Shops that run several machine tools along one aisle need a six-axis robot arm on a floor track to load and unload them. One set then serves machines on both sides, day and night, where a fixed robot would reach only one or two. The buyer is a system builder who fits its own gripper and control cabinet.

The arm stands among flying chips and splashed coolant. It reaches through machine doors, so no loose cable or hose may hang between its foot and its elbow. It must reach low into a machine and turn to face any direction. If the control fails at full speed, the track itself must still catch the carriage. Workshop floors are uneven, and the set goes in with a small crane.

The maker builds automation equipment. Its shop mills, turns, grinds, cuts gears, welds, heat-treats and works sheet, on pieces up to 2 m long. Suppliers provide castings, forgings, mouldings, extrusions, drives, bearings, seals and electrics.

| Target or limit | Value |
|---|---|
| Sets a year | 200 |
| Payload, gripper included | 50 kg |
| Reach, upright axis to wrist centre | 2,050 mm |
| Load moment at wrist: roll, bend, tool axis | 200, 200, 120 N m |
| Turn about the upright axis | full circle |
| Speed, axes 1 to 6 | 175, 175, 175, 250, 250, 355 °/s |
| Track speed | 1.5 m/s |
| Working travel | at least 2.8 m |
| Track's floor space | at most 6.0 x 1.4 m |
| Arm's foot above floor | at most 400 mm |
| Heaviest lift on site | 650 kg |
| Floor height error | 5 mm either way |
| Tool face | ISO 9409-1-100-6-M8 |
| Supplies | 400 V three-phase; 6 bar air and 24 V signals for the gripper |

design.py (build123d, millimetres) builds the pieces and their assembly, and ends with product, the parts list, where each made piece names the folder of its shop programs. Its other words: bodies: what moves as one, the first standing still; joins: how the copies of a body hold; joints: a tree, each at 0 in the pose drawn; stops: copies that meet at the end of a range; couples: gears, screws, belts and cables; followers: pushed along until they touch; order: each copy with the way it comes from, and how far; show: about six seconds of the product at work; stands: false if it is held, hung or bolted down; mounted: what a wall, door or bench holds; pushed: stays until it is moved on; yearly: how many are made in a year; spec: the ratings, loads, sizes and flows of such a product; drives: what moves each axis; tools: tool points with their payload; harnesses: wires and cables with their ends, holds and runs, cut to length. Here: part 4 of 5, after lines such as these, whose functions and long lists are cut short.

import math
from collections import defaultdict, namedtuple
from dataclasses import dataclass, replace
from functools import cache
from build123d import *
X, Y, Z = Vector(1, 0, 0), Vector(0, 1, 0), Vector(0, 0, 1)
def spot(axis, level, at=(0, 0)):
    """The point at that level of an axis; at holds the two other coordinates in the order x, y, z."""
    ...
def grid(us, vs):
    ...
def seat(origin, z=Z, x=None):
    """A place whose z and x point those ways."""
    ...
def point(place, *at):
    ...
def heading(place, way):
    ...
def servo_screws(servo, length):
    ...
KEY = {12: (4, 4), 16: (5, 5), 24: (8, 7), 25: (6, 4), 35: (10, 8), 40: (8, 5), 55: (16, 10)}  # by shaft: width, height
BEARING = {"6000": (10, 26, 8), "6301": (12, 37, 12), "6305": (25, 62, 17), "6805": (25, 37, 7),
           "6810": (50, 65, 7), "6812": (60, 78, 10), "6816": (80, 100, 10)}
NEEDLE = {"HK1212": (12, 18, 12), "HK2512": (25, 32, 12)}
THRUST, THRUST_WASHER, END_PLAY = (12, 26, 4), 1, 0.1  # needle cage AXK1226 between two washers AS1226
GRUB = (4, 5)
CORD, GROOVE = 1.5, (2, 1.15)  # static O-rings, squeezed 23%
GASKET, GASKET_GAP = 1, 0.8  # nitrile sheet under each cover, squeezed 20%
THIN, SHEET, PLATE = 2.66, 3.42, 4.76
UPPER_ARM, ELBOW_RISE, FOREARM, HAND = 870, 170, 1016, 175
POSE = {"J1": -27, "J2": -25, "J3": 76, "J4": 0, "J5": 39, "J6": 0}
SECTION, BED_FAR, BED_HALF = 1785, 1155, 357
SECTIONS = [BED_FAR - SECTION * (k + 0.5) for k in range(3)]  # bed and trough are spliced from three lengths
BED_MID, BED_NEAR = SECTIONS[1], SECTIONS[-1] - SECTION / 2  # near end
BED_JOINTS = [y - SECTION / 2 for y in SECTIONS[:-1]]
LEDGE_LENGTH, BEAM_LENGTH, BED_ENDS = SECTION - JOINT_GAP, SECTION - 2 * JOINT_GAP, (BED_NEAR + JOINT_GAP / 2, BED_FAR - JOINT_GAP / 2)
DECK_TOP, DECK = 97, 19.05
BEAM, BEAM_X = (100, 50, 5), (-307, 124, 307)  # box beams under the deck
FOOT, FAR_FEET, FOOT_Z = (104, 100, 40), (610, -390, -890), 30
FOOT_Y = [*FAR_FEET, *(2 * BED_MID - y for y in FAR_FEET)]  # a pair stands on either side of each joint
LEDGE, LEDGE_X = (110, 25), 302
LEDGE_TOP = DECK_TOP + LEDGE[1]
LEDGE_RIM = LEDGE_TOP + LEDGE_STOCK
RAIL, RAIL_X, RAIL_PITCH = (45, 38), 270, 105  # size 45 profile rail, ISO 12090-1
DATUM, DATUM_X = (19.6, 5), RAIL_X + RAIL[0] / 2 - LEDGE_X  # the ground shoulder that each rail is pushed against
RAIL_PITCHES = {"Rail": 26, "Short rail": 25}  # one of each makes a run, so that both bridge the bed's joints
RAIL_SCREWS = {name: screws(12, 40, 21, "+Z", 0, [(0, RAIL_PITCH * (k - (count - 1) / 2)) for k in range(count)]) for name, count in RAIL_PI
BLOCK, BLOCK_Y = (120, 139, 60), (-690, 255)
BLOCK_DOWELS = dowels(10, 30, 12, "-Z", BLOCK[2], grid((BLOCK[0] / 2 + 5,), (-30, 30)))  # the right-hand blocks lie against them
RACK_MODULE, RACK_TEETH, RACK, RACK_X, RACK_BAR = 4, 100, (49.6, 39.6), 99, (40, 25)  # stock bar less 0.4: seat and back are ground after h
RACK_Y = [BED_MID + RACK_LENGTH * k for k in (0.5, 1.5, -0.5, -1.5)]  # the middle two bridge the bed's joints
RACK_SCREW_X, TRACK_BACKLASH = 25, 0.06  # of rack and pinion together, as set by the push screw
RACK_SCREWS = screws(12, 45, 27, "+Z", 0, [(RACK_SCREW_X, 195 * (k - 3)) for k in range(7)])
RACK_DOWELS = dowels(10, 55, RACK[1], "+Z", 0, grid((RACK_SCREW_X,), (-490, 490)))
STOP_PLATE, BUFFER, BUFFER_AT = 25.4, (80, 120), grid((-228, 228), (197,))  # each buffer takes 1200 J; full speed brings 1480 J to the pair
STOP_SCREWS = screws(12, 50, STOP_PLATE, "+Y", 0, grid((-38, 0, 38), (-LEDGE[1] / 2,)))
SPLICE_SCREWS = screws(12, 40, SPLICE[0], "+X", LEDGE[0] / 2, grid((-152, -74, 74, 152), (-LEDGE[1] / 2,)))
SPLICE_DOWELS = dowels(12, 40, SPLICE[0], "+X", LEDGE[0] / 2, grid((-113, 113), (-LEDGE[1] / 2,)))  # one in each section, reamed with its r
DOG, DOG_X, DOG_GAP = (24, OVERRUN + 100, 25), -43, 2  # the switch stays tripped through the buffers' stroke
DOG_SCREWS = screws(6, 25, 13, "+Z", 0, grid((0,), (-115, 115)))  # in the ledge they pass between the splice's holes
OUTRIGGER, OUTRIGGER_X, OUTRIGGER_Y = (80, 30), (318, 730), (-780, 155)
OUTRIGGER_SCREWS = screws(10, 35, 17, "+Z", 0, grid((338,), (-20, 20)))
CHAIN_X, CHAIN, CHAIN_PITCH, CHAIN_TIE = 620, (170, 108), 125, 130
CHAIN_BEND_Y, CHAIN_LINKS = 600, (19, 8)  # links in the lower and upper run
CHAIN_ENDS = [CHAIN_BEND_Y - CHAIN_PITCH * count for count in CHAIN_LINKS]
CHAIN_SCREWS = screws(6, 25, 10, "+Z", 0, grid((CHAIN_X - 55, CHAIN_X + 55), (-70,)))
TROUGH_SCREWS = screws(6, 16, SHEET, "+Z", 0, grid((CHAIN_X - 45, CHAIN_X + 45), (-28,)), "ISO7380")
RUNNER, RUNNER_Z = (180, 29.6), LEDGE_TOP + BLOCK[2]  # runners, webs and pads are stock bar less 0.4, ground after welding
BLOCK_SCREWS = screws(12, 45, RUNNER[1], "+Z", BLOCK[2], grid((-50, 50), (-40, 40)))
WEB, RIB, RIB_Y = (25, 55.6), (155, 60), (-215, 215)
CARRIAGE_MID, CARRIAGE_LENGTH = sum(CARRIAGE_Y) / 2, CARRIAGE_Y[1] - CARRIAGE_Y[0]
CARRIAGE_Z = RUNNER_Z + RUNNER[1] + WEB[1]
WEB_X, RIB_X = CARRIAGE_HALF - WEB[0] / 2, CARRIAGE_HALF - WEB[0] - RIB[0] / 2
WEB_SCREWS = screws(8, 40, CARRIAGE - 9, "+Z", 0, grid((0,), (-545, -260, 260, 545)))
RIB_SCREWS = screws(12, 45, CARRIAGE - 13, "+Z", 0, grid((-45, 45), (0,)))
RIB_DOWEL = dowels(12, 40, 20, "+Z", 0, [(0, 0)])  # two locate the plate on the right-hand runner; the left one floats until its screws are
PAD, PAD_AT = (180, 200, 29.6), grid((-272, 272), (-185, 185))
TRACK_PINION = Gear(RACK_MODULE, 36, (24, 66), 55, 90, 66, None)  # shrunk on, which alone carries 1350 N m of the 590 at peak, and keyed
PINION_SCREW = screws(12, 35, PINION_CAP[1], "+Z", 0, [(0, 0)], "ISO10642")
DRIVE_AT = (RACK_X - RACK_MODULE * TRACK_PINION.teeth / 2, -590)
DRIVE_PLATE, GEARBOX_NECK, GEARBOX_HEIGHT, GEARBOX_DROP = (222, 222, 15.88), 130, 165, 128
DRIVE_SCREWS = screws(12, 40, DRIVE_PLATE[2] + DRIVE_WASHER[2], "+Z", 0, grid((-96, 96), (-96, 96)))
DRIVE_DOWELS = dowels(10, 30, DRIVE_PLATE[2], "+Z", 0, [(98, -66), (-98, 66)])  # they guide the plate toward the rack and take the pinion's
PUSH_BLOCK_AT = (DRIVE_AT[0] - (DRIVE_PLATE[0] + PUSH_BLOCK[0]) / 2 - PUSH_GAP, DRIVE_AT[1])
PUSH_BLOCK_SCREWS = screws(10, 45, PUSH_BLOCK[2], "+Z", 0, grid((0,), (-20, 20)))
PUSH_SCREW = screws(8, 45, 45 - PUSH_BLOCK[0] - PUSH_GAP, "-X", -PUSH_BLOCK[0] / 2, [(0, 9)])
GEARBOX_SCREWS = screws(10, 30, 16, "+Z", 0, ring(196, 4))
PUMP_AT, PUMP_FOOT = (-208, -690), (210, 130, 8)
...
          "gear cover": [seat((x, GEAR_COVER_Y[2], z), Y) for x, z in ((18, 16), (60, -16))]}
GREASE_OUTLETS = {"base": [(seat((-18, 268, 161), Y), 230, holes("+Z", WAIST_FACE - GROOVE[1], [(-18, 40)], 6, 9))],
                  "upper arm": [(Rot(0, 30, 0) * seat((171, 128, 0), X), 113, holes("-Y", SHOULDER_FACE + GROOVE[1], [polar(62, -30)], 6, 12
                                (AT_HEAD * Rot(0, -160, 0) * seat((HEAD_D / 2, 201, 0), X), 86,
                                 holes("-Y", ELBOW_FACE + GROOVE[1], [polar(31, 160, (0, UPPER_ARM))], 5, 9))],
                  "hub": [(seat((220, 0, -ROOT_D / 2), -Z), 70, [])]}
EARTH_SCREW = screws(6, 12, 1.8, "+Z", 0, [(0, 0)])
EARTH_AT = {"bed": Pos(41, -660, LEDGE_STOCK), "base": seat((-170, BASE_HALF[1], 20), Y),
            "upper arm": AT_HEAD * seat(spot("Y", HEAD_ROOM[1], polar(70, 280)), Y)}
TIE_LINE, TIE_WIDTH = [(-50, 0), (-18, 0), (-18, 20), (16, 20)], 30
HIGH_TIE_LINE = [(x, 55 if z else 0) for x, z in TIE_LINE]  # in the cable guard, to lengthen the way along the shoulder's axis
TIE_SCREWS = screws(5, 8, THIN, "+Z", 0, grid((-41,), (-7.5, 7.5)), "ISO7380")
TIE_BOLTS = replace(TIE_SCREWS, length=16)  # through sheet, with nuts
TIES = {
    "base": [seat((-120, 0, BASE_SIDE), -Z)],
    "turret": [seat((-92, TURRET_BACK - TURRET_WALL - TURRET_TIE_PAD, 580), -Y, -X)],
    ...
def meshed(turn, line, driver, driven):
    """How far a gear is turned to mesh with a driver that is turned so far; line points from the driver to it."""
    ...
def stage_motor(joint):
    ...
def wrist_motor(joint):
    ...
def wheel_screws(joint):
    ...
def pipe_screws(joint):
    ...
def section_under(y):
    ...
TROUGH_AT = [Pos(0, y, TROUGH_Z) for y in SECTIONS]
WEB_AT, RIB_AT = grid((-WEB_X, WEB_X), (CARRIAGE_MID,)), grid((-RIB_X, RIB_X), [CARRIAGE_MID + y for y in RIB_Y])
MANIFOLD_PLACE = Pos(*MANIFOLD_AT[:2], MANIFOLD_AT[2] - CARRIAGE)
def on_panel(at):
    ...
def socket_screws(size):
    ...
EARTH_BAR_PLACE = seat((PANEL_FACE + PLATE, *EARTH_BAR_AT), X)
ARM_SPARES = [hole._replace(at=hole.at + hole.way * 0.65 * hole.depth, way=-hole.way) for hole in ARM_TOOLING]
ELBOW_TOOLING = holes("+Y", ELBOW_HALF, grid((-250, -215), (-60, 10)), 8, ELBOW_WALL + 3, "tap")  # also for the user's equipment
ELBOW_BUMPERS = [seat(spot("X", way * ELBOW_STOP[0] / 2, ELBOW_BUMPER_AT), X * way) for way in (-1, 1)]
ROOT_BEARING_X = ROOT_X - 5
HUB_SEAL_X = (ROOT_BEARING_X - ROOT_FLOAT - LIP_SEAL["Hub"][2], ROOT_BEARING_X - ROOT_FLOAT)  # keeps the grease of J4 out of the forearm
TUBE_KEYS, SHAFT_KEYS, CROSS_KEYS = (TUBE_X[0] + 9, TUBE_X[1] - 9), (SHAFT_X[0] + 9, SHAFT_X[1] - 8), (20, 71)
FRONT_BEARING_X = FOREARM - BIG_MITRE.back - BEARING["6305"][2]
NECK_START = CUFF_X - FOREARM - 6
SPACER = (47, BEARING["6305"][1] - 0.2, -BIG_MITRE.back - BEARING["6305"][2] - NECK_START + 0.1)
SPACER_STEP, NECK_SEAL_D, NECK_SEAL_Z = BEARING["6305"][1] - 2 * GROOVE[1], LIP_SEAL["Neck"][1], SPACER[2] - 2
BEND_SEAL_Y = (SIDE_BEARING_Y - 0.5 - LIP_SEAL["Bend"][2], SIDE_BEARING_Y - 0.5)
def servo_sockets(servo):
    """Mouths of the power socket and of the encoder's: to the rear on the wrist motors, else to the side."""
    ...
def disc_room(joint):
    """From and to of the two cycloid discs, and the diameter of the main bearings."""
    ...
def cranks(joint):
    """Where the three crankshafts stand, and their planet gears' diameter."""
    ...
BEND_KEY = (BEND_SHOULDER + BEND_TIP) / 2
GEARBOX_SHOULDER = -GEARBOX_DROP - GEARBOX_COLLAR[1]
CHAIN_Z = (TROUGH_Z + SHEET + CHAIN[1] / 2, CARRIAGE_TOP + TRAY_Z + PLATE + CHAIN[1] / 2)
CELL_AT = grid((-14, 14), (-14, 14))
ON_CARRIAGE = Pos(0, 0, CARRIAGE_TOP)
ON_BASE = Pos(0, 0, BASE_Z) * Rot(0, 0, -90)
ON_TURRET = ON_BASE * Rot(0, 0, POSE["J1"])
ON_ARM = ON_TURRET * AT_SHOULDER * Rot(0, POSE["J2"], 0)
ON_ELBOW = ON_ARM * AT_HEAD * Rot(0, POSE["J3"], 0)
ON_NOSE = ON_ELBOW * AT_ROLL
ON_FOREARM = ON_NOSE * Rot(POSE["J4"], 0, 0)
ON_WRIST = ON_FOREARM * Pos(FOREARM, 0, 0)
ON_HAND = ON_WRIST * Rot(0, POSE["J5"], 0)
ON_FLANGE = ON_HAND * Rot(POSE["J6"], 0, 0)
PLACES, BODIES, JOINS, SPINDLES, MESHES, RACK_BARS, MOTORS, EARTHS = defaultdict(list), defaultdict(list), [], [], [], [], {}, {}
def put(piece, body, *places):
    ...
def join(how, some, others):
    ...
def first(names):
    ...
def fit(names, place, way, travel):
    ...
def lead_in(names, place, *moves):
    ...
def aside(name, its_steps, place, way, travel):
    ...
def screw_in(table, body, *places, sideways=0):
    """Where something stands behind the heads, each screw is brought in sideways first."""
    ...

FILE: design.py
def pin_in(table, body, place, holder):
    """Dowels, driven into the copy that holds them."""
    names = put(f"Dowel {table.size}x{table.length}", body, *[place * seat(at, table.way) for at in table.spots])
    join("press", names, holder)
    return fit(names, place, -table.way, table.length + 2)


def mount(piece, body, place, way, table, travel=60, sideways=0):
    """A piece and the screws that hold it, both in the piece's own frame."""
    return fit(put(piece, body, place), place, way, travel) + screw_in(table, body, place, sideways=sideways)


def gasketed(gasket_piece, piece, body, place, way, table, travel=60):
    return fit(put(gasket_piece, body, place), place, way, travel) + mount(piece, body, place * Pos(way * GASKET_GAP), way, table, travel)


def lock_nuts(table, body, place, sheet):
    spots = [place * seat(at + table.way * (table.grip + sheet), table.way) for at in table.spots]
    return fit(put(f"Lock nut M{table.size}", body, *spots), place, table.way, 20)


def o_ring(bore, body, place):
    """Laid in its recess: the place lies on the face, and its z points into the piece."""
    return fit(put(f"O-ring {bore}x{CORD}", body, place * Pos(0, 0, GROOVE[1] / 2)), place, -Z, 12)


def earth_screw(link, body, frame):
    """A screw of its own for each earth lead, on bare metal."""
    place = frame * EARTH_AT[link]
    work = mount("Lock washer M6", body, place, Z, EARTH_SCREW, 12)
    EARTHS[link] = (work[-1]["put"][0], place)
    return work


def tie_bolted(link, body, frame, sheet):
    place = frame * TIES[link][0]
    return mount("Tie bracket", body, place, Z, TIE_BOLTS, 30) + lock_nuts(TIE_BOLTS, body, place, sheet)


def tie_piece(link):
    return ("High tie bracket", HIGH_TIE_LINE) if link == "guard" else ("Tie bracket", TIE_LINE)


def tie_brackets(link, body, frame, *onward):
    places = [frame * at for at in TIES[link]]
    return [step for at in places for step in lead_in(put(tie_piece(link)[0], body, at), at, Z * 30, *onward) + screw_in(TIE_SCREWS, body, at, sideways=12 * (link == "elbow"))]


def spindle(body, on, place):
    SPINDLES.append({"name": body, "type": "hinge", "on": on, "moves": body, "at": list(place.position), "axis": list(heading(place, Z))})


def mesh(follows, drive, ratio, follower, driver, **how):
    MESHES.append({"follows": follows, "drive": drive, "ratio": ratio, "between": [follower[0], driver[0]], **how})


def coupled(body, joint, ratio, rollers):
    """A drive that runs through another axis turns with that axis too, and the controller adds this share to its motor."""
    hinge, gears = (next(item for item in items if body in (item.get("name"), item.get("follows"))) for items in (SPINDLES, MESHES))
    share = f"{body} share of {joint.split()[-1]}"
    SPINDLES.insert(SPINDLES.index(hinge), hinge | {"name": share, "moves": share})
    MESHES.append(gears | {"follows": share, "drive": joint, "ratio": ratio})
    for names in BODIES.values():
        names[:] = [name for name in names if name not in rollers]
    hinge["on"], BODIES[share] = share, rollers


def spun(place, angle):
    return place * Rot(0, 0, angle)


def keyed_to(place, gear_place):
    return seat(place.position, heading(place, Z), heading(gear_place, X))


def gear_on(piece, body, place, gear, way):
    """Slides a gear onto its key and locks it with a set screw."""
    (size, length), names = GRUB, put(piece, body, place)
    grub = put(f"Set screw M{size}x{length}", body, place * seat((0, gear.bore / 2 + length, gear.grub), Y))
    return names, fit(names, place, way, 70) + fit(grub, place, Y, 16)


def shaft_cap(size, body, place):
    return mount(f"{size} shaft cap", body, place, Z, SHAFT_SCREW[size], 30)


def pinion_on(piece, body, place, gear):
    """Slides a pinion onto its key and draws it against the shaft's shoulder."""
    names = put(piece, body, place)
    return names, fit(names, place, Z, 70) + shaft_cap("Large" if gear is MAIN_PINION else "Small", body, place * Pos(0, 0, gear.recess[1]))


def lip_seal(name, body, place, housing):
    """Pressed into its housing; the grease lies on the side of -z."""
    seal = put(f"{name} lip seal", body, place)
    join("press", seal, housing)
    return seal


def ball_bearing(name, place, shaft, shaft_body, housing, housing_body):
    """Pressed onto the shaft and into the housing; where none is named, that ring slides."""
    inner, outer = put(f"Bearing {name} inner", shaft_body, place), put(f"Bearing {name} outer", housing_body, place)
    join("press", inner, shaft)
    join("press", outer, housing)
    return inner + outer


def servo_parts(joint, kind, servo, body, place, rotor_place):
    names = [name for part in ("housing", "stator", "brake", "encoder") for name in put(f"{kind} servo {part}", body, place)]
    names += put(f"{kind} servo bearing", body, place * Pos(0, 0, -17.9), place * Pos(0, 0, 0.1 - servo.length))
    names += put(f"{kind} servo rotor", f"{joint} rotor", keyed_to(place, rotor_place))
    spindle(f"{joint} rotor", body, place)
    MOTORS[joint] = (names[0], names[-1], servo, place)
    return names


def reducer_parts(joint, case_body, case_frame, carrier_body, carrier_frame, input_body, gear_place):
    """Its copies: the input first, then the carrier and the case."""
    case, carrier, (start, end, _) = case_frame * REDUCER_AT[joint], carrier_frame * REDUCER_AT[joint], disc_room(joint)
    return (put(f"{joint} reducer input", input_body, keyed_to(case, gear_place)) + put(f"{joint} reducer carrier", carrier_body, carrier)
            + put(f"{joint} reducer case", case_body, case) + put(f"{joint} reducer seal", case_body, case * Pos(0, 0, REDUCER[joint].seal))
            + put(f"{joint} main bearing", case_body, case * Pos(0, 0, start - 10), case * Pos(0, 0, end))
            + put(f"{joint} cycloid disc", carrier_body, carrier * Pos(0, 0, start + 0.1), carrier * Pos(0, 0, (start + end) / 2 + 0.5))
            + put(f"{joint} crankshaft", carrier_body, *[carrier * Pos(*at) for at in cranks(joint)[0]]))

def bed_section(k):
    at = Pos(0, SECTIONS[k], 0)
    deck = put("Deck", "bed", at * Pos(0, 0, DECK_TOP - DECK))
    beams = put("Bed beam", "bed", *[at * Pos(x, 0, DECK_TOP - DECK - BEAM[1] / 2) for x in BEAM_X])
    ledges = put("Left ledge", "bed", at * Pos(-LEDGE_X, 0, LEDGE_TOP)) + put("Right ledge", "bed", at * Pos(LEDGE_X, 0, LEDGE_TOP))
    bars = put("Rack bar" if SECTIONS[k] == BED_MID else "End rack bar", "bed", spun(at * Pos(RACK_X + RACK_SCREW_X, 0, LEDGE_TOP), 180 * (SECTIONS[k] < BED_MID)))
    RACK_BARS.append(bars)
    join("weld", beams + ledges + bars, deck)  # stitched MAG fillets, run through for 200 at each end
    strips = put("Datum strip", "bed", *[spun(at, turn) * Pos(LEDGE_X + DATUM_X, 0, LEDGE_RIM) for turn in (180, 0)])
    for strip, under in zip(strips, ledges):
        join("weld", [strip], [under])
    work = first(deck) + fit(beams, at, -Z, 60) + fit(ledges + bars, at, Z, 60) + fit(strips, at, Z, 20)
    for side, beam in ((-1, beams[:1]), (1, beams[2:])):
        spots = [Pos(side * (BED_HALF + FOOT[0] / 2), y) for y in FOOT_Y if abs(y - SECTIONS[k]) < SECTION / 2]
        feet = put("Foot", "bed", *[place * Pos(0, 0, FOOT_Z) for place in spots])
        join("weld", feet, beam)
        work += fit(feet, at, X * side, 60) + fit(put("Levelling foot", "bed", *spots), at, -Z, 110)
        work += fit(put("Jack nut", "bed", *[place * Pos(0, 0, FOOT_Z + FOOT[2]) for place in spots]), at, Z, 60)
    return aside(f"bed section {k + 1}", work, at, Z, 200)


def fit_track():
    floor, work = Pos(), [step for k in range(len(SECTIONS)) for step in bed_section(k)]
    for y, turn in grid(BED_JOINTS, (0, 180)):
        at = Pos(0, y, LEDGE_TOP) * Rot(0, 0, turn) * Pos(LEDGE_X, 0, 0)
        bar = put("Splice bar", "bed", at)
        work += fit(bar, at, Z, 60) + screw_in(SPLICE_SCREWS, "bed", at) + pin_in(SPLICE_DOWELS, "bed", at, bar)
    for side, (name, way) in grid((-1, 1), list(zip(RAIL_PITCHES, (1, -1)))):
        y = BED_MID + side * way * (BED_FAR - BED_MID - RAIL_PITCH * RAIL_PITCHES[name] / 2)
        work += mount(name, "bed", spun(Pos(side * RAIL_X, y, LEDGE_TOP), 180 * (y < BED_MID)), Z, RAIL_SCREWS[name])
    for at in (Pos(RACK_X, y, LEDGE_TOP) for y in RACK_Y):
        work += mount("Rack", "bed", at, Z, RACK_SCREWS)
        for pin in RACK_DOWELS.spots:
            work += pin_in(replace(RACK_DOWELS, spots=(pin,)), "bed", at, RACK_BARS[section_under(point(at, pin).Y)])
    work += [step for y in DOG_Y for step in mount("Trip dog", "bed", Pos(DOG_X - LEDGE_X, y, LEDGE_RIM), Z, DOG_SCREWS)]
    outriggers = [Pos(0, y + shift, LEDGE_RIM) for y in SECTIONS for shift in OUTRIGGER_Y]
    work += fit(put("Outrigger", "bed", *outriggers), floor, Z, 60) + screw_in(OUTRIGGER_SCREWS, "bed", *outriggers)
    work += earth_screw("bed", "bed", Pos(LEDGE_X, SECTIONS[-1], LEDGE_TOP))
    work += [step for at in TROUGH_AT for step in fit(put("Trough", "bed", at), floor, Z, 200)]
    return work + screw_in(TROUGH_SCREWS, "bed", *[at * Pos(0, 0, OUTRIGGER[1]) for at in outriggers]) + tie_bolted("trough", "bed", floor, SHEET)


def fit_carriage():
    floor, blocks = Pos(), [Pos(x, y, LEDGE_TOP) for x, y in grid((-RAIL_X, RAIL_X), BLOCK_Y)]
    work = fit(put("Guide block", "carriage", *blocks), floor, Y, BED_FAR - BLOCK_Y[0] + BLOCK[1])
    for side, turn in (("right", 0), ("left", 180)):
        at = Pos(0, CARRIAGE_MID, 0) * Rot(0, 0, turn)
        runner, web = put("Runner", "carriage", at * Pos(0, 0, RUNNER_Z)), put("Runner web", "carriage", at * Pos(WEB_X, 0, CARRIAGE_Z))
        ribs = put("Runner rib", "carriage", *[at * Pos(RIB_X, y, CARRIAGE_Z) for y in RIB_Y])
        join("weld", web + ribs, runner)
        pins = [step for place in blocks[2:] for step in pin_in(BLOCK_DOWELS, "carriage", place, runner)] if side == "right" else []
        pins += [step for rib, y in zip(ribs, RIB_Y) if side == "right" for step in pin_in(RIB_DOWEL, "carriage", at * Pos(RIB_X, y, CARRIAGE_Z), [rib])]
        work += aside(f"{side} runner", first(runner) + fit(web, at, Z, 70) + fit(ribs, at, Z, 70) + pins, at, Z, 100)
    work += screw_in(BLOCK_SCREWS, "carriage", *blocks)
    plate = put("Carriage plate", "carriage", ON_CARRIAGE)
    pads = [put("Right-hand pad" if x * y > 0 else "Left-hand pad", "carriage", ON_CARRIAGE * seat((x, y, 0), Z, (x, 0, 0)))[0] for x, y in PAD_AT]
    join("weld", pads, plate)
    brush = put("Oil brush", "carriage", BRUSH_AT)
    work += aside("carriage top", first(plate) + fit(pads, floor, Z, 50) + fit(brush, floor, -Z, 20), floor, Z, 100)
    for pin, holder in zip(BASE_DOWELS.spots, (pads[-1:], pads[:1])):
        work += pin_in(replace(BASE_DOWELS, spots=(pin,)), "carriage", ON_BASE, holder)
    work += screw_in(WEB_SCREWS, "carriage", *[Pos(*at, CARRIAGE_Z) for at in WEB_AT]) + screw_in(RIB_SCREWS, "carriage", *[Pos(*at, CARRIAGE_Z) for at in RIB_AT])
    for at in (Pos(0, BED_ENDS[1]), Pos(0, BED_ENDS[0]) * Rot(0, 0, 180)):
        work += fit(put("End stop", "bed", at), at, Y, 60) + screw_in(STOP_SCREWS, "bed", *[at * Pos(x, 0, LEDGE_TOP) for x in (-LEDGE_X, LEDGE_X)])
        work += fit(put("End buffer", "bed", *[at * seat(spot("Y", 0, place), -Y) for place in BUFFER_AT]), at, -Y, 40)
    return work


def fit_track_drive():
    plate = ON_CARRIAGE * Pos(*DRIVE_AT)
    box = plate * Pos(0, 0, DRIVE_PLATE[2])
    pitch = math.pi * RACK_MODULE
    pinion_at = spun(box * seat((0, 0, GEARBOX_SHOULDER), -Z, X), (DRIVE_AT[1] - RACK_Y[0]) % pitch / pitch * 360 / TRACK_PINION.teeth)
    motor_at = box * seat((0, 0, GEARBOX_HEIGHT), -Z, X)
    output, coupling = put("Gearbox output", "track pinion", keyed_to(box, pinion_at)), put("Gearbox input", "track rotor", box)
    gearbox = put("Gearbox case", "carriage", box) + put("Gearbox adapter", "carriage", box) + output + coupling
    pinion = put("Track pinion", "track pinion", pinion_at)
    join("press", pinion, output)  # put on warm
    keyed = fit(pinion, pinion_at, Z, 70) + mount("Pinion cap", "track pinion", pinion_at * Pos(0, 0, TRACK_PINION.length), Z, PINION_SCREW)
    spindle("track pinion", "carriage", pinion_at)
    mesh("track pinion", "track", 360 / (pitch * TRACK_PINION.teeth), pinion, ["Rack-1"])  # it runs on over all four racks
    mesh("track rotor", "track pinion", RATIO["track"], coupling, output, unit=True)
    work = first(gearbox) + fit(put("Drive plate", "carriage", plate), plate, -Z, 220) + screw_in(GEARBOX_SCREWS, "carriage", box) + keyed
    washers = put("Washer M12", "carriage", *[plate * Pos(at.X, at.Y, DRIVE_PLATE[2]) for at in DRIVE_SCREWS.spots])
    work = aside("track gearbox", work, box, Z, 230) + fit(washers, plate, Z, 20) + screw_in(DRIVE_SCREWS, "carriage", plate)
    work += pin_in(DRIVE_DOWELS, "carriage", plate, ["Carriage plate-1"])
    pusher = ON_CARRIAGE * Pos(*PUSH_BLOCK_AT)
    work += mount("Push block", "carriage", pusher, Z, PUSH_BLOCK_SCREWS) + screw_in(PUSH_SCREW, "carriage", pusher)
    work += fit(servo_parts("track", "Track", TRACK_SERVO, "carriage", motor_at, box), box, Z, 80)
    return work + screw_in(servo_screws(TRACK_SERVO, 35), "carriage", motor_at)


def fit_services():
    pump = ON_CARRIAGE * Pos(*PUMP_AT)
    work = fit([name for part in ("foot", "body", "motor", "tank seat", "tank", "lid") for name in put(f"Pump {part}", "carriage", pump)], pump, Z, 80)
    work += screw_in(PUMP_SCREWS, "carriage", pump) + mount("Oil manifold", "carriage", ON_CARRIAGE * MANIFOLD_PLACE, -Y, MANIFOLD_SCREWS)
    work += mount("Limit switch", "carriage", Pos(SWITCH_AT), -Y, SWITCH_SCREWS) + tie_brackets("carriage", "carriage", ON_CARRIAGE)
    ramp, tray = put("Duct ramp", "carriage", ON_CARRIAGE), put("Duct tray", "carriage", ON_CARRIAGE)
    front, back = put("Duct front", "carriage", ON_CARRIAGE * Pos(0, DUCT_Y[0])), put("Duct back", "carriage", ON_CARRIAGE * Pos(0, DUCT_Y[1]))
    join("weld", tray + front + back, ramp)
    duct = first(ramp) + fit(front, ON_CARRIAGE, -Y, 40) + fit(tray, ON_CARRIAGE, Y, 40) + fit(back, ON_CARRIAGE, -X, 300)
    work += aside("tow duct", duct, ON_CARRIAGE, Z, 100) + screw_in(RAMP_SCREWS, "carriage", ON_CARRIAGE) + tie_bolted("tray", "carriage", ON_CARRIAGE, PLATE)
    bend = Pos(CHAIN_X, CHAIN_BEND_Y, sum(CHAIN_Z) / 2)
    work += fit(put("Chain lower run", "bed", bend) + put("Chain upper run", "carriage", bend), bend, Z, 170)
    for body, y, z, sheet in zip(("bed", "carriage"), CHAIN_ENDS, CHAIN_Z, (SHEET, PLATE)):
        end = Pos(0, y, z - CHAIN[1] / 2)
        work += screw_in(CHAIN_SCREWS, body, end) + lock_nuts(CHAIN_SCREWS, body, end, sheet)
    return work


def fit_stage(joint, kind, servo, housing, body, frame, carrier_body, carrier_frame):
    """Seal, centre gear, hollow reducer and motor of the waist or the elbow."""
    stage, at, motor_at = STAGE[joint], frame * STAGE_AT[joint], frame * stage_motor(joint)
    wheel_at, name = spun(at * Pos(0, 0, STAGE_WHEEL), stage.line), {"J1": "Waist", "J3": "Elbow"}[joint]
    pinion_at = spun(keyed_to(motor_at * Pos(0, 0, PINION_SEAT), wheel_at), 180 / MAIN_PINION.teeth)
    seal = lip_seal(name, body, at * Pos(0, 0, STAGE_SEAL[0]), housing)
    reducer = reducer_parts(joint, body, frame, carrier_body, carrier_frame, f"{joint} input", wheel_at)
    wheel = put(f"{name} gear", f"{joint} input", wheel_at)
    bearing = ball_bearing(stage.bearing, at * Pos(0, 0, STAGE_ROOM), wheel, f"{joint} input", [], body)
    pinion, keyed = pinion_on("Main pinion", f"{joint} rotor", pinion_at, MAIN_PINION)
    spindle(f"{joint} input", body, wheel_at)
    mesh(f"{joint} input", joint, RATIO[joint], reducer, reducer[1:], unit=True)
    mesh(f"{joint} rotor", f"{joint} input", stage.wheel.teeth / MAIN_PINION.teeth, pinion, wheel)
    geared = first(reducer) + fit(wheel, at, Z, 40) + screw_in(wheel_screws(joint), f"{joint} input", wheel_at) + fit(bearing, at, Z, 30)
    work = fit(seal, at, -Z, 70) + aside(f"{joint} reducer", geared, at, -Z, 80) + screw_in(CASE_RING[joint], body, frame)
    work += o_ring(servo.pilot, body, motor_at)
    work += aside(f"{joint} motor", first(servo_parts(joint, kind, servo, body, motor_at, pinion_at)) + keyed, motor_at, -Z, 450)
    return work + screw_in(servo_screws(servo, 30), body, motor_at)


def grease_ports(link, frame, body=None):
    ports = [("Grease nipple", at) for at in GREASE.get(link, [])] + [("Drain plug", at) for at in DRAINS.get(link, [])]
    ports += [("Outlet plug", plug) for plug, *_ in GREASE_OUTLETS.get(link, [])]
    return [step for piece, at in ports for step in fit(put(piece, body or link, frame * at), frame * at, Z, 14)]


def blanked(table, body, frame):
    """A sealed plug in each spare thread that is open to the inside; the holes are given from outside."""
    places = [frame * seat(hole.at, -hole.way) for hole in table]
    return fit(put("Blanking plug", body, *places), places[0], Z, 12)


def face_ring(joint, body, frame):
    return o_ring(FACE_RING[joint], body, frame * REDUCER_AT[joint] * Rot(180, 0, 0))


def bulkhead(piece, body, place, thickness):
    return fit(put(piece, body, place), place, Z, 30) + fit(put("Bulkhead nut", body, place * Pos(0, 0, -thickness - 4)), place, -Z, 30)


BOARD_PLACE = ON_BASE * on_panel(BOARD_AT) * seat((0, 0, -PLATE - STANDOFF), -Z)


def fit_connector_plate():
    plate, battery = put("Connector plate", "carriage", ON_BASE), ON_BASE * on_panel(BATTERY_AT)
    standoffs = put("Standoff", "carriage", *[BOARD_PLACE * Pos(*at, -PLATE - STANDOFF) for at in BOARD_HOLES])
    join("press", standoffs, plate)
    work = first(plate) + fit(standoffs, ON_BASE, -X, 30) + mount("Battery board", "carriage", BOARD_PLACE, Z, BOARD_SCREWS)
    work += [step for size, at, socket, _ in SOCKETS.values() for step in mount(socket.rpartition("-")[0], "carriage", ON_BASE * on_panel(at), Z, socket_screws(size))]
    work += bulkhead("Air union", "carriage", ON_BASE * on_panel(AIR_AT), PLATE) + fit(put("Battery case", "carriage", battery), battery, Z, 70)
    work += fit(put("Cell", "carriage", *[battery * Pos(*at, 3 - CELL[1]) for at in CELL_AT]), battery, Z, 70)
    work += mount("Battery lid", "carriage", battery, Z, BATTERY_SCREWS) + mount("Earth bar", "carriage", ON_BASE * EARTH_BAR_PLACE, Z, EARTH_BAR_SCREWS)
    return fit(put("Panel gasket", "carriage", ON_BASE), ON_BASE, -X, 20) + aside("connector plate", work, ON_BASE, -X, 80) + screw_in(PANEL_SCREWS, "carriage", ON_BASE)


ON_STOP = ON_TURRET * Pos(STOP_PIVOT)


def fit_waist_stop():
    work = first(put("Stop pin", "turret", ON_STOP)) + mount("Waist stop", "waist stop", ON_STOP, Z, WING_SCREWS, 70)
    work = aside("waist stop", work, ON_STOP, -Z, 70) + fit(put("Stop nut", "turret", ON_STOP * Pos(0, 0, TURRET_Z + STOP_LUG[1])), ON_STOP, X, 70)
    return work + screw_in(STOP_PIN_SCREW, "turret", ON_STOP)


def fit_turret():
    turret, shoulder, motor_at = put("Turret", "turret", ON_TURRET), ON_TURRET * AT_SHOULDER, ON_TURRET * SHOULDER_MOTOR
    work = first(turret) + tie_brackets("turret", "turret", ON_TURRET) + grease_ports("turret", ON_TURRET)
    work += fit_stage("J1", "Main", MAIN_SERVO, turret, "turret", ON_TURRET, "carriage", ON_BASE)
    work += fit_waist_stop() + fit(put("Outlet plug", "turret", ON_TURRET * DISC_PLUG), ON_TURRET * DISC_PLUG, Z, 14)
    work += fit(put("Shoulder buffer", "turret", ON_TURRET * seat(BUMPER_AT, X)), ON_TURRET, X, 40)
    work += fit(put("Shoulder buffer", "turret", ON_TURRET * Pos(REAR_BUMPER_AT)), ON_TURRET, Z, 20)
    base = first(put("Base", "carriage", ON_BASE)) + face_ring("J1", "carriage", ON_BASE) + earth_screw("base", "carriage", ON_BASE)
    work += aside("base", base + grease_ports("base", ON_BASE, "carriage") + mount("Stop post", "carriage", ON_BASE, Z, POST_SCREWS), ON_BASE, -Z, 60)
    work += screw_in(CARRIER_RING["J1"], "carriage", ON_BASE) + o_ring(STAGE["J1"].pipe, "carriage", ON_BASE * PIPE_AT["J1"])
    work += mount("Waist pipe", "carriage", ON_BASE * PIPE_AT["J1"], -Z, pipe_screws("J1"), 330)
    work += tie_brackets("base", "carriage", ON_BASE) + fit_connector_plate()
    reducer = reducer_parts("J2", "turret", shoulder, "upper arm", ON_ARM, "J2 rotor", motor_at)
    mesh("J2 rotor", "J2", RATIO["J2"], reducer, reducer[1:], unit=True)
    work += fit(reducer, shoulder, Y, 120) + screw_in(CASE_RING["J2"], "turret", shoulder)
    work += o_ring(MAIN_SERVO.pilot, "turret", motor_at) + fit(servo_parts("J2", "Shoulder", SHOULDER_SERVO, "turret", motor_at, motor_at), motor_at, -Z, 300)
    return work + screw_in(servo_screws(MAIN_SERVO, 30), "turret", motor_at)


def fit_upper_arm():
    work = aside("upper arm casting", first(put("Upper arm", "upper arm", ON_ARM)) + face_ring("J2", "upper arm", ON_ARM), ON_ARM, Y, 100)
    work += screw_in(CARRIER_RING["J2"], "upper arm", ON_ARM) + tie_brackets("upper arm", "upper arm", ON_ARM, X * -20, Z * 150)
    work += face_ring("J3", "upper arm", ON_ARM * AT_HEAD) + earth_screw("upper arm", "upper arm", ON_ARM)
    work += grease_ports("upper arm", ON_ARM) + blanked(ARM_SPARES, "upper arm", ON_ARM) + mount("Zero plate", "upper arm", ON_ARM * ZERO_PLATE_AT, Z, ZERO_PLATE_SCREWS, 15)
    guard, felt = put("Cable guard", "turret", ON_TURRET), put("Shoulder felt", "turret", ON_TURRET)
    join("glue", felt, guard)
    work += aside("cable guard", first(guard) + fit(felt, ON_TURRET, -Y, 20), ON_TURRET, Y, 60)
    return work + screw_in(GUARD_SCREWS, "turret", ON_TURRET, sideways=25) + tie_brackets("guard", "turret", ON_TURRET)


def wrist_wheel_at(joint):
    """Each key faces the mitre gear that its shaft drives."""
    return spun(ON_FOREARM * seat((WRIST_WHEEL[joint][1], 0, 0), X), 180 if joint == "J5" else 0)


def fit_elbow():
    housing, outlet = put("Elbow housing", "elbow", ON_ELBOW), ON_ELBOW * OUTLET * Pos(0, 0, GASKET_GAP)
    work = first(housing) + tie_brackets("elbow", "elbow", ON_ELBOW) + grease_ports("elbow", ON_ELBOW) + blanked(ELBOW_TOOLING, "elbow", ON_ELBOW)
    work += pin_in(CASE_DOWELS, "elbow", ON_NOSE, housing) + pin_in(ELBOW_STOP_DOWELS, "elbow", ON_ELBOW * ELBOW_STOP_AT, housing)
    work += fit_stage("J3", "Elbow", ELBOW_SERVO, housing, "elbow", ON_ELBOW, "upper arm", ON_ARM * AT_HEAD)
    reducer = reducer_parts("J4", "elbow", ON_NOSE, "forearm", ON_FOREARM, "J4 input", wrist_wheel_at("J4"))
    needle = put("Needle bearing HK2512", "J4 input", wrist_wheel_at("J4"))
    join("press", needle, reducer[:1])
    needle += put("Needle rollers HK2512", "J4 input", wrist_wheel_at("J4"))
    keyed = gear_on("Roll wheel", "J4 input", wrist_wheel_at("J4"), WRIST_WHEEL["J4"][0], -Z)[1]
    spindle("J4 input", "elbow", wrist_wheel_at("J4"))
    mesh("J4 input", "J4", RATIO["J4"], reducer, reducer[1:], unit=True)
    seal = fit(lip_seal("Roll", "J4 input", wrist_wheel_at("J4") * Pos(0, 0, NEEDLE["HK2512"][2]), reducer[:1]), ON_NOSE, -X, 30)  # no grease slips past the reducer along the tube
    work += aside("J4 reducer", first(reducer) + seal + fit(needle, ON_NOSE, -X, 30) + keyed, ON_NOSE, X, 100) + screw_in(CASE_RING["J4"], "elbow", ON_NOSE)
    sockets = first(put("Outlet plate", "elbow", outlet))
    for piece, at in zip(("Tool socket", "Air union"), OUTLET_AT):
        sockets += bulkhead(piece, "elbow", outlet * Pos(*at, THIN), THIN)
    work += fit(put("Outlet gasket", "elbow", ON_ELBOW * OUTLET), outlet, Z, 20) + aside("outlets", sockets, outlet, Z, 40) + screw_in(OUTLET_SCREWS, "elbow", outlet)
    stop = ON_ELBOW * ELBOW_STOP_AT
    padded = first(put("Elbow stop", "elbow", stop)) + [step for at in ELBOW_BUMPERS for step in fit(put("Elbow buffer", "elbow", stop * at), stop * at, Z, 30)]
    work += aside("elbow stop", padded, stop, Z, 30) + screw_in(ELBOW_STOP_SCREWS, "elbow", stop)
    return (aside("elbow", work, ON_ELBOW, -Y, 60) + screw_in(CARRIER_RING["J3"], "upper arm", ON_ARM * AT_HEAD)
            + o_ring(STAGE["J3"].pipe, "upper arm", ON_ARM * PIPE_AT["J3"]) + mount("Elbow pipe", "upper arm", ON_ARM * PIPE_AT["J3"], -Z, pipe_screws("J3"), 220))


def keys_in(shaft, body, place, middles):
    return fit(put("Key {}x{}".format(*KEY[shaft]), body, *[place * Pos(0, 0, middle) for middle in middles]), place, X, 10)


def thrust_bearing(place):
    """It stands on an end of the tube; its far washer turns with the shaft."""
    names = put("Thrust washer", "J5 tube", place) + put("Thrust needles", "J5 tube", place * Pos(0, 0, THRUST_WASHER))
    return fit(names + put("Thrust washer", "J6 shaft", place * Pos(0, 0, THRUST[2] - THRUST_WASHER)), place, Z, 30)

def fit_forearm():
    """Every press fit of the tube is made on the bench; the outer rings then slide into hub and wrist. A fitting sleeve leads the lips over the key seats."""
    axis, tube_at = ON_FOREARM * ALONG_FOREARM, spun(ON_FOREARM * ALONG_FOREARM, 180)
    hub, tube, shaft = put("Forearm hub", "forearm", axis), put("Drive tube", "J5 tube", tube_at), put("Drive shaft", "J6 shaft", axis)
    seal = fit(lip_seal("Hub", "forearm", axis * Pos(0, 0, HUB_SEAL_X[0]), hub), axis, Z, 30)
    work = aside("forearm hub", first(hub) + seal + grease_ports("hub", ON_FOREARM, "forearm") + face_ring("J4", "forearm", ON_FOREARM)
                 + pin_in(ROOT_DOWEL, "forearm", ON_FOREARM, hub), axis, Z, 60)
    work += screw_in(CARRIER_RING["J4"], "forearm", ON_FOREARM)
    work += o_ring(ROOT_PILOT, "forearm", axis * seat((0, 0, ROOT_X + GROOVE[1]), -Z)) + mount("Forearm", "forearm", ON_FOREARM, X, ROOT_SCREWS, sideways=30)
    work += o_ring(CUFF_PILOT, "forearm", axis * seat((0, 0, CUFF_X), -Z))
    middle = axis * Pos(0, 0, (sum(TUBE_X) - STEADY[1]) / 2)
    steady, bushes = put("Shaft steady", "J5 tube", middle), put("Steady bush", "J5 tube", middle, middle * Pos(0, 0, STEADY[1] - STEADY_BUSH[2]))
    join("press", bushes, steady)
    join("glue", steady, tube)  # retaining compound
    needles = put("Needle bearing HK1212", "J5 tube", axis * Pos(0, 0, TUBE_X[0]), axis * Pos(0, 0, TUBE_X[1] - NEEDLE["HK1212"][2]))
    join("press", needles, tube)
    needles += put("Needle rollers HK1212", "J5 tube", *PLACES["Needle bearing HK1212"])
    tubed = first(tube) + aside("steady", first(steady) + fit(bushes[:1], axis, -Z, 20) + fit(bushes[1:], axis, Z, 20), axis, Z, FOREARM / 2)
    tubed += fit(needles[::2], axis, -Z, 30) + fit(needles[1::2], axis, Z, 30)
    tubed += fit(ball_bearing("6805", axis * Pos(0, 0, ROOT_BEARING_X), tube, "J5 tube", [], "forearm"), axis, -Z, ROOT_X)
    neck = axis * Pos(0, 0, FOREARM + NECK_START - 0.15)
    spacer = put("Bearing spacer", "forearm", neck)
    seals = lip_seal("Neck", "forearm", neck * seat((0, 0, NECK_SEAL_Z), -Z), spacer) + put(f"O-ring 59x{CORD}", "forearm", neck * Pos(0, 0, SPACER[2] - GROOVE[0] / 2))
    tubed += aside("bearing spacer", first(spacer) + fit(seals, axis, Z, 20), axis, Z, 150)
    tubed += fit(ball_bearing("6305", axis * Pos(0, 0, FRONT_BEARING_X), tube, "J5 tube", [], "forearm"), axis, Z, 60) + keys_in(TUBE[0], "J5 tube", tube_at, TUBE_KEYS[1:])
    tubed += gear_on("Large mitre gear", "J5 tube", ON_WRIST * seat((0, 0, 0), -X, -Y), BIG_MITRE, -Z)[1]
    work += aside("drive tube", tubed, axis, Z, FOREARM) + keys_in(TUBE[0], "J5 tube", tube_at, TUBE_KEYS[:1])
    work += gear_on("Bend wheel", "J5 tube", wrist_wheel_at("J5"), WRIST_WHEEL["J5"][0], -Z)[1]
    shafted = first(shaft) + thrust_bearing(axis * Pos(0, 0, TUBE_X[1])) + keys_in(SHAFT_D, "J6 shaft", axis, SHAFT_KEYS[1:])
    shafted += gear_on("Small mitre gear", "J6 shaft", ON_WRIST * seat((0, 0, 0), -X, Y), SMALL_MITRE, -Z)[1]
    work += aside("drive shaft", shafted, axis, Z, FOREARM) + thrust_bearing(axis * seat((0, 0, TUBE_X[0]), -Z)) + keys_in(SHAFT_D, "J6 shaft", axis, SHAFT_KEYS[:1])
    spindle("J5 tube", "forearm", axis * Pos(0, 0, ROOT_X))
    spindle("J6 shaft", "forearm", axis * Pos(0, 0, ROOT_X))
    work += gear_on("Turn wheel", "J6 shaft", wrist_wheel_at("J6"), WRIST_WHEEL["J6"][0], -Z)[1]
    work += fit(put("Shaft shim", "J6 shaft", axis * Pos(0, 0, SHAFT_X[0])), axis, -Z, 20)
    return work + shaft_cap("Small", "J6 shaft", axis * seat((0, 0, SHAFT_X[0]), -Z))


def fit_cross_shaft(body, place, housing_body, frame):
    """A short shaft with its two bearings and its mitre gear, then its spur gear."""
    shaft = put("Cross shaft", body, place)
    work = first(shaft)
    for level, way in zip(CROSS_BEARINGS, (-Z, Z)):
        work += fit(ball_bearing("6301", place * Pos(0, 0, level), shaft, body, [], housing_body), place, way, 50)
    work += keys_in(SHAFT_D, body, place, CROSS_KEYS) + gear_on("Small mitre gear", body, place, SMALL_MITRE, -Z)[1]
    work = aside(body, work, place, Z, 60) + mount("Bearing keeper", housing_body, frame, Y, KEEPER_SCREWS, 30)
    return work + gear_on("Cross gear", body, place * Pos(0, 0, CHEEK_SIDE[1]), CROSS_GEAR, Z)[1]


def fit_wrist():
    body, housing = put("Wrist body", "forearm", ON_WRIST), put("Hand housing", "hand", ON_HAND)
    half_tooth = 180 / SMALL_MITRE.teeth
    turns = [180 + half_tooth - POSE["J5"]]
    turns += [meshed(turns[0], 0, CROSS_GEAR, IDLER)]
    turns += [meshed(turns[1], 0, IDLER, CROSS_GEAR)]
    inner_at, idler_at, outer_at = (spun(ON_HAND * seat((x, 0, 0), Y), turn) for x, turn in zip((0, IDLER_X, CROSS_X), turns))
    work = first(body) + grease_ports("forearm", ON_WRIST) + face_ring("J5", "forearm", ON_WRIST) + pin_in(CUFF_DOWEL, "forearm", ON_FOREARM, body)
    track = put("Seal sleeve", "forearm", ON_WRIST * seat((0, KNUCKLE_Y, 0), Y))
    join("press", track, body)
    work += fit(track, ON_WRIST, Y, 30) + lead_in(housing, ON_HAND, Y * (CHEEK_SIDE[1] - KNUCKLE_Y), X * 180) + grease_ports("hand", ON_HAND)
    work += fit(lip_seal("Bend", "hand", ON_HAND * seat((0, BEND_SEAL_Y[1], 0), -Y), housing), ON_HAND, Y, 30)
    # The side bearing centres the hand first; the play of the reducer's pilot takes up what is left before its screws are tightened.
    work += fit(ball_bearing("6810", inner_at * Pos(0, 0, CHEEK_SIDE[1] - BEARING["6810"][2]), body, "forearm", [], "hand"), ON_HAND, Y, 30)
    mitre_at = spun(ON_WRIST * seat((0, 0, 0), -Y, -X), 180 / BIG_MITRE.teeth)
    bend = reducer_parts("J5", "hand", ON_HAND, "forearm", ON_WRIST, "J5 input", mitre_at)
    # The shim sets the cone distance, gauged on the bench from the carrier's face; it goes on before the key.
    geared = first(bend) + fit(put("Mitre shim", "J5 input", mitre_at * Pos(0, 0, BIG_MITRE.back)), mitre_at, -Z, 30)
    geared += keys_in(BIG_MITRE.bore, "J5 input", mitre_at, [BEND_KEY - BEND_FACE]) + gear_on("Large mitre gear", "J5 input", mitre_at, BIG_MITRE, -Z)[1]
    work += aside("J5 reducer", geared + shaft_cap("Large", "J5 input", mitre_at * seat((0, 0, MITRE_RECESS[1]), -Z)), ON_HAND, -Y, 90)
    work += screw_in(CARRIER_RING["J5"], "forearm", ON_WRIST, sideways=6) + fit(put("Cap ring", "hand", ON_HAND * CAP_AT), ON_HAND, -Y, 30)
    work += screw_in(CASE_RING["J5"], "hand", ON_HAND) + mount("Wrist cap", "hand", ON_HAND * CAP_AT, Z, CAP_SCREWS, 30)
    work += fit(put("Grease nipple", "hand", ON_HAND * CAP_AT * Pos(0, 0, CAP_HEIGHT)), ON_HAND, -Y, 12)
    work += fit_cross_shaft("J6 inner cross", inner_at, "forearm", ON_WRIST)
    work += fit_cross_shaft("J6 outer cross", outer_at, "hand", ON_HAND * Pos(CROSS_X, 0, 0))
    idler_at *= Pos(0, 0, CHEEK_SIDE[1])
    idler, pin = put("Idler gear", "J6 idler", idler_at * Pos(0, 0, CROSS_GEAR.face[0])), put("Idler pin", "hand", idler_at)
    idling = first(idler) + fit(ball_bearing("6000", idler_at * Pos(0, 0, 4), [], "hand", idler, "J6 idler"), idler_at, Z, 30) + fit(pin, idler_at, -Z, 30)
    work += aside("idler", idling, idler_at, Z, 40) + fit(put("Washer M6", "hand", idler_at * Pos(0, 0, 12)), idler_at, Z, 20)
    work += fit(put("Lock washer M6", "hand", idler_at * Pos(0, 0, 13.6)), idler_at, Z, 20) + screw_in(IDLER_SCREW, "hand", ON_HAND)
    last_at = spun(ON_HAND * seat((CROSS_X, 0, 0), X), half_tooth - turns[2])
    turn = reducer_parts("J6", "hand", ON_HAND, "flange", ON_FLANGE, "J6 input", last_at)
    pinned = first(turn) + pin_in(TOOL_DOWEL, "flange", ON_FLANGE, turn[1:2])  # on the bench, with the carrier's back on the anvil
    work += aside("J6 reducer", pinned + gear_on("Small mitre gear", "J6 input", last_at, SMALL_MITRE, -Z)[1], ON_HAND, X, 60)
    work += screw_in(CASE_RING["J6"], "hand", ON_HAND)
    work += fit(put("Tool flange", "flange", ON_FLANGE * TOOL_AT), ON_HAND, X, 30)
    work += screw_in(CARRIER_RING["J6"], "flange", ON_FLANGE) + mount("Gear cover", "hand", ON_HAND, Y, GEAR_COVER_SCREWS) + grease_ports("gear cover", ON_HAND, "hand")
    spindle("J5 input", "forearm", mitre_at * Pos(0, 0, -BEND_FACE))
    for name, at in (("J6 input", last_at), ("J6 outer cross", outer_at), ("J6 idler", idler_at), ("J6 inner cross", inner_at)):
        spindle(name, "hand", at)
    mesh("J5 input", "J5", RATIO["J5"], bend, bend[2:], unit=True)
    mesh("J5 tube", "J5 input", 1, ["Large mitre gear-1"], ["Large mitre gear-2"])
    mesh("J6 input", "J6", RATIO["J6"], turn, turn[1:], unit=True)
    mesh("J6 outer cross", "J6 input", -1, ["Small mitre gear-3"], ["Small mitre gear-4"])
    mesh("J6 idler", "J6 outer cross", -CROSS_GEAR.teeth / IDLER.teeth, idler, ["Cross gear-2"])
    mesh("J6 inner cross", "J6 idler", -IDLER.teeth / CROSS_GEAR.teeth, ["Cross gear-1"], idler)
    mesh("J6 shaft", "J6 inner cross", 1, ["Small mitre gear-1"], ["Small mitre gear-2"])
    coupled("J6 shaft", "J5", 1, ["Needle rollers HK1212-1", "Needle rollers HK1212-2"])
    return aside("wrist", work, ON_WRIST, X, 180) + screw_in(CUFF_SCREWS, "forearm", ON_FOREARM, sideways=50)


def fit_wrist_motors():
    work = mount("Gear case", "elbow", ON_NOSE, -X, CASE_SCREWS, 70)
    for joint, name, driven in (("J4", "Roll", "J4 input"), ("J5", "Bend", "J5 tube"), ("J6", "Turn", "J6 shaft")):
        gear, wheel, motor_at = WRIST_PINION[joint], WRIST_WHEEL[joint][0], ON_NOSE * wrist_motor(joint)
        pinion_at = spun(motor_at * Pos(0, 0, PINION_SEAT), meshed(0, WRIST_LINE[joint], wheel, gear))
        pinion, keyed = pinion_on(f"{name} pinion", f"{joint} rotor", pinion_at, gear)
        mesh(f"{joint} rotor", driven, -wheel.teeth / gear.teeth, pinion, [f"{name} wheel-1"])
        motor = servo_parts(joint, "Wrist", WRIST_SERVO, "elbow", spun(motor_at, 270), pinion_at)
        work += o_ring(WRIST_SERVO.pilot, "elbow", motor_at) + aside(f"{joint} motor", first(motor) + keyed, motor_at, -Z, 70)
        work += screw_in(servo_screws(WRIST_SERVO, 20), "elbow", motor_at)
        for other, bearing in zip({"J4": [], "J5": ["J4"], "J6": ["J4", "J6 shaft share of J5"]}[joint], motor[-3:-1]):
            coupled(f"{joint} rotor", other, -wheel.teeth / gear.teeth, [bearing])
    return work


def fit_covers():
    return (mount("Base floor", "carriage", ON_BASE, -Z, FLOOR_SCREWS)
            + gasketed("Turret gasket", "Turret cover", "turret", ON_TURRET * COVER_RIM, Z, COVER_SCREWS, 300)
            + gasketed("Hatch gasket", "Hatch", "turret", ON_TURRET * TURRET_HATCH, Z, HATCH_SCREWS, 20)
            + gasketed("Guard gasket", "Guard lid", "turret", ON_TURRET, Y, GUARD_LID_SCREWS)
            + gasketed("Hatch gasket", "Hatch", "upper arm", ON_ARM * ARM_HATCH, Z, HATCH_SCREWS)
            + gasketed("Arm gasket", "Arm lid", "upper arm", ON_ARM * HEAD_LID_AT, Z, HEAD_LID_SCREWS)
            + gasketed("Outlet gasket", "Front lid", "elbow", ON_ELBOW * FRONT_LID_AT, Z, OUTLET_SCREWS, 30)
            + gasketed("Elbow gasket", "Elbow lid", "elbow", ON_ELBOW, -Y, BULGE_SCREWS)
            + gasketed("Hood gasket", "Elbow cover", "elbow", ON_ELBOW * HOOD_RIM, Z, HOOD_SCREWS, 150))


def fit_arm():
    work = fit_turret() + fit_upper_arm() + fit_elbow() + fit_forearm() + fit_wrist() + fit_wrist_motors() + fit_covers()
    work = aside("arm", work, ON_BASE, Z, 600) + screw_in(BASE_SCREWS, "carriage", ON_BASE, sideways=80) + mount("Shelf", "carriage", ON_BASE, -Y, SHELF_SCREWS)
    work += mount("Air valve", "carriage", ON_BASE * Pos(VALVE_AT), -Y, VALVE_SCREWS, 200)
    for _, at, socket, name in SOCKETS.values():
        plug = put(name.rpartition("-")[0], "carriage", ON_BASE * on_panel(at) * Pos(0, 0, SOCKET_HEIGHT))
        join("press", plug, [socket])  # a push fit, held by the socket's locking levers
        work += fit(plug, ON_BASE, -X, 30)
    return work


ORDER = fit_track() + fit_carriage() + fit_track_drive() + fit_services() + fit_arm()


# ---------------------------------------------------------------- wiring inside the arm
# The controller's cabinet, which is left out, gives each rail:
#   400 V three-phase from seven amplifiers: 16 A to J1, 17.5 A to J2, 14 A to the track, 9 A to J3, 4 A to each wrist motor; peaks are twice that,
#   but J2's is held to 33 A.
#   At full speed the motors give back 284 V (track), 255 (J1), 365 (J2), 307 (J3) and 200 (wrist).
#   90 V from its brake output, 0.4 A to each brake. The brakes close when it drops.
#   5 V, 0.15 A to each encoder, with one twisted data pair. Four cells in the base give the arm's 6 V through the battery board;
#   the track's has a cell in the cabinet.
#   24 V: 1.3 A to the oil pump, 1 A to the tool socket, and the limit switch, whose two channels lie in the stop circuit.
#   Earth to bed and base, each on its own screw, and through the power plug's leading contact, which is one with its hood, to a bar on the connector plate;
#   from there to the upper arm and to each motor, whose flange earths turret and elbow. The track's motor earths the carriage.
# Every cable on the track is screened, and in the arm every signal; screens are clamped all round in the glands of cabinet and plugs.
# Each rail has its fuse or breaker in the cabinet. The stop buttons on cabinet and pendant open the servo contactors and the brake output.

def lead_end(on, by, place, **more):
    return {"on": on, "by": by, "at": list(place.position), "out": list(heading(place, Z)), "row": list(heading(place, X)), **more}


def tied(link, frame, bundle, k=0):
    place, (piece, line) = frame * TIES[link][k], tie_piece(link)
    number = min(range(len(PLACES[piece])), key=lambda i: (PLACES[piece][i].position - place.position).length) + 1
    return {"tie": f"{piece}-{number}", **breakout(place, (0, 0, line[-1][1] + THIN + bundle / 2), X)}


def breakout(frame, at, along):
    return {"at": list(point(frame, at)), "along": list(heading(frame, Vector(along).normalized()))}


def led(frame, *points):
    return [list(point(frame, at)) for at in points]


def sleeved(*via):
    return {"via": list(via), "cover": "sleeve"}


def bundled(*via):
    return {"via": list(via), "cover": "ties"}


def motor_ends(joint, angled=()):
    housing, _, servo, place = MOTORS[joint]
    power, encoder = (place * socket for socket in servo_sockets(servo))
    more = {plug: {"keyed": "each lead is labelled and reaches its own motor only", **({"exit": list(-Z)} if plug in angled else {})} for plug in ("power", "encoder")}
    return {f"{joint} power": lead_end(housing, "M17 6" if servo is WRIST_SERVO else "M23 6", power, fitted_in_place=True, **more["power"]),
            f"{joint} encoder": lead_end(housing.replace("housing", "encoder"), "M12 8", encoder, **more["encoder"])}


def earth_end(link, out):
    screw, place = EARTHS[link]
    return {"on": screw, "by": "ring M6", "at": list(place.position), "out": list(out), "row": list(heading(place, Z))}


def contacts(name, columns, pitch, pins):
    """The crimp contacts behind a panel socket."""
    _, centre, socket, _ = SOCKETS[name]
    back, rows = ON_BASE * on_panel(centre) * seat((0, 0, -10), -Z), math.ceil(len(pins) / columns)
    spots = grid([pitch * (i - (rows - 1) / 2) for i in range(rows)], [pitch * (i - (columns - 1) / 2) for i in range(columns)])
    return lead_end(socket, "lead", back, pins={str(pin): list(point(back, u, v, 0)) for pin, (v, u) in zip(pins, spots)})


POWER_CORES = (("U", "red"), ("V", "white"), ("W", "black"), ("PE", "green-yellow"), ("BK+", "orange"), ("BK-", "grey"))
ENCODER_CORES = (("5V", "red"), ("0V", "black"), ("D+", "green"), ("D-", "yellow"))
TOOL_CORES = [("24V", "brown", 1), ("COM", "blue", 1), ("IN1", "white", 0.02), ("IN2", "green", 0.02), ("IN3", "yellow", 0.02),
              ("OUT1", "grey", 0.2), ("OUT2", "pink", 0.2), ("OUT3", "red", 0.2)]
MOTOR_WIRE = {"J1": (4, 16), "J2": (4, 17.5), "J3": (2.5, 9), "J4": (0.75, 4), "J5": (0.75, 4), "J6": (0.75, 4), "track": (4, 14)}
AIR_HOSE, OIL_HOSE = {"kind": "blue PU hose 6x4", "d": 6}, {"kind": "white PA hose 4x2.5", "d": 4}


def power_cores(joint):
    """Net, size and colour, and amps of each core of a motor."""
    section, amps = MOTOR_WIRE[joint]
    return [(f"{joint}_{net}", f"{section if k < 4 else 0.5} mm2 {colour}", (amps, amps, amps, 0, 0.4, 0.4)[k]) for k, (net, colour) in enumerate(POWER_CORES)]


def encoder_cores(joint):
    return [(f"{joint}_{net}", colour, 0.15 if k < 2 else 0.02) for k, (net, colour) in enumerate(ENCODER_CORES)]


def power_pins(joint):
    """A motor's contacts in the power plug: 1 to 9 bear 40 A, the phases of J1 to J3; the wrist's phases and the brakes follow on 16 A."""
    k = list(POSE).index(joint)
    return [3 * k + 1, 3 * k + 2, 3 * k + 3, None, 2 * k + 19, 2 * k + 20]


def cable(kind, d, start, finish, cores, first_pin=0, start_pins=None, finish_pins=None):
    count = range(1, len(cores) + 1)
    pins = zip(start_pins or [first_pin + k for k in count], finish_pins or count)
    return {"kind": kind, "d": d, "from": start, "to": finish, "cores": [[net, str(one), str(other), *rest] for (one, other), (net, *rest) in zip(pins, cores)]}


def arm_harness():
    """Through waist, shoulder and elbow the wires lie loose along the axis, and are tied untwisted at the middle of its range.
    They then twist 180, 113 and 146 degrees each way; the thickest cable, 3.5 mm across, takes 515 degrees a metre.
    The shoulder's ties stand 221 apart along its axis: 510 degrees a metre if only that stretch twists, 200 over the free length."""
    outlets = [ON_ELBOW * OUTLET * seat((*at, GASKET_GAP + THIN - 14), -Z) for at in OUTLET_AT]
    bar = ON_BASE * EARTH_BAR_PLACE * Pos(0, 0, EARTH_BAR[2])
    ends = {"power": contacts("power", 3, 9, [*range(1, 31), "PE"]), "signal": contacts("signal", 6, 5, range(1, 37)), "user": contacts("user", 4, 5, range(1, 9)),
            "battery": {"board": "Battery board-1", "ref": "J2"},
            "air in": lead_end("Air union-1", "fitting", ON_BASE * on_panel(AIR_AT) * seat((0, 0, -14), -Z)),
            "tool": lead_end("Tool socket-1", "M12 8", outlets[0], keyed="its lead reaches the outlet plate only"),
            "earth bar": lead_end("Earth bar-1", "ferrule", bar, pins={str(i + 1): list(point(bar, *at, 0)) for i, at in enumerate(EARTH_WAYS)}),
            "air out": lead_end("Air union-2", "fitting", outlets[1]), "earth": earth_end("upper arm", heading(ON_ARM, Vector(0, 0.5, -0.87)))}
    wires = [["PE", "earth bar.7", "earth.1", "2.5 mm2 green-yellow PTFE flex 600 V"], ["PE", "power.PE", "earth bar.8", "6 mm2 green-yellow PTFE flex 600 V"]]
    cables = [{**AIR_HOSE, "from": "air in", "to": "air out"}]
    cables += [cable("4x0.2 screened ETFE robot cable 600 V", 3.3, "user", "tool", [TOOL_CORES[pin - 1] for pin in pins], 0, pins, pins) for pins in ((1, 6, 7, 8), (2, 3, 4, 5))]
    for k, joint in enumerate(POSE):
        ends |= motor_ends(joint, ("power", "encoder") if joint == "J1" else ())
        wires += [[net, f"power.{pin}" if pin else f"earth bar.{k + 1}", f"{joint} power.{i + 1}", f"{size} PTFE flex 600 V", amps]
                  for i, (pin, (net, size, amps)) in enumerate(zip(power_pins(joint), power_cores(joint)))]
        # The battery's pair joins each encoder cable in two spare contacts of the signal socket, crimped for two wires.
        backup, spare = [(f"BAT{k + 1}", "pink", 0.001), ("GND", "grey", 0.001)], [2 * k + 25, 2 * k + 26]
        wires += [[net, f"battery.{2 * k + i + 1}", f"signal.{spare[i]}", f"AWG24 {colour} PTFE flex 600 V", amps] for i, (net, colour, amps) in enumerate(backup)]
        cores = [(net, colour + " 0.2 mm2" * (i < 2), amps) for i, (net, colour, amps) in enumerate(encoder_cores(joint) + backup)]
        cables.append(cable("3x2x0.08 screened ETFE robot cable 600 V", 3.5, "signal", f"{joint} encoder", cores, 0, [*range(4 * k + 1, 4 * k + 5), *spare]))
    return {
        "name": "Arm", "after": "@J6 motor", "ends": ends, "wires": wires, "cables": cables,
        "holds": {"panel": breakout(ON_BASE, (-170, 0, 112), X), "base": tied("base", ON_BASE, 25), "turret": tied("turret", ON_TURRET, 25),
                  "turret fork": breakout(ON_TURRET, (-150, -20, 562), (-1, 0, -0.7)), "motor fork": breakout(ON_TURRET, (-205, -85, 470), (0, -1, -0.5)),
                  "guard": tied("guard", ON_TURRET, 18), "arm foot": tied("upper arm", ON_ARM, 18), "arm head": tied("upper arm", ON_ARM, 20, 1),
                  "elbow": tied("elbow", ON_ELBOW, 20), "elbow fork": breakout(ON_ELBOW, (-195, -64, 66), (-1, 0, -0.1))},
        "runs": [
            ["power", 150, "panel"], bundled("signal", 205, "panel"), ["user", 205, "panel"], ["battery", 130, "panel"], ["air in", 150, "panel"],
            ["earth bar", 125, *led(ON_BASE, (-222, 0, 46), (-200, 0, 90)), "panel"], sleeved("panel", 51, "base"),
            ["base", 680, *led(ON_BASE, (-40, 0, 96), (0, 0, 136)), *led(ON_TURRET, (0, 0, 320), (0, -20, 540)), "turret"],
            sleeved("turret", 64, "turret fork", 140, "motor fork"),
            sleeved("motor fork", 75, "J1 power"), ["motor fork", 140, "J1 encoder"],
            sleeved("motor fork", 351, *led(ON_TURRET, (-170, -190, 490), (-70, -260, 550)), "J2 power"),
            ["motor fork", 427, *led(ON_TURRET, (-175, -200, 470), (-50, -287, 530)), "J2 encoder"],
            sleeved("turret fork", 740, *led(ON_TURRET, (-185, -28, 480), (-165, -25, 390), (-125, 50, 352), (-120, 260, 348), (-75, 345, 368)), "guard"),
            ["guard", 574, *led(ON_TURRET, (118, 360, 536)), *led(ON_ARM, (0, 315, 0), (0, 190, 0), (0, 143, 48)), "arm foot"],
            sleeved("arm foot", 475, "arm head"), ["arm head", 100, "earth"],
            ["arm head", 708, *led(ON_ARM, (0, 262, 810), (0, 226, UPPER_ARM)), *led(ON_ELBOW, (0, 100, 0), (0, 50, 0), (0, 0, 0), (-14, -104, 2), (-40, -128, 26), (-58, -84, 52)), "elbow"],
            sleeved("elbow", 88, "elbow fork"),
            sleeved("elbow fork", 180, *led(ON_ELBOW, (-280, -78, 15)), "J3 power"), ["elbow fork", 200, *led(ON_ELBOW, (-250, -90, 30), (-245, -130, -10)), "J3 encoder"],
            sleeved("elbow fork", 140, *led(ON_ELBOW, (-235, -30, 60)), "J4 power"), ["elbow fork", 155, *led(ON_ELBOW, (-250, -25, 88)), "J4 encoder"],
            sleeved("elbow fork", 245, *led(ON_ELBOW, (-255, -10, 70), (-235, 45, 120)), "J5 power"), ["elbow fork", 295, *led(ON_ELBOW, (-265, 0, 65), (-240, 58, 150)), "J5 encoder"],
            sleeved("elbow fork", 150, *led(ON_ELBOW, (-235, -52, 110)), "J6 power"), ["elbow fork", 195, *led(ON_ELBOW, (-248, -62, 125)), "J6 encoder"],
            sleeved("elbow fork", 550, *led(ON_ELBOW, (-255, -45, 0), (-190, -45, -100), (-70, -55, -104), (-10, -75, -45)), "tool"),
            ["elbow fork", 545, *led(ON_ELBOW, (-265, -55, 0), (-195, -60, -104), (-70, -70, -106), (5, -88, -70)), "air out"],
        ]}
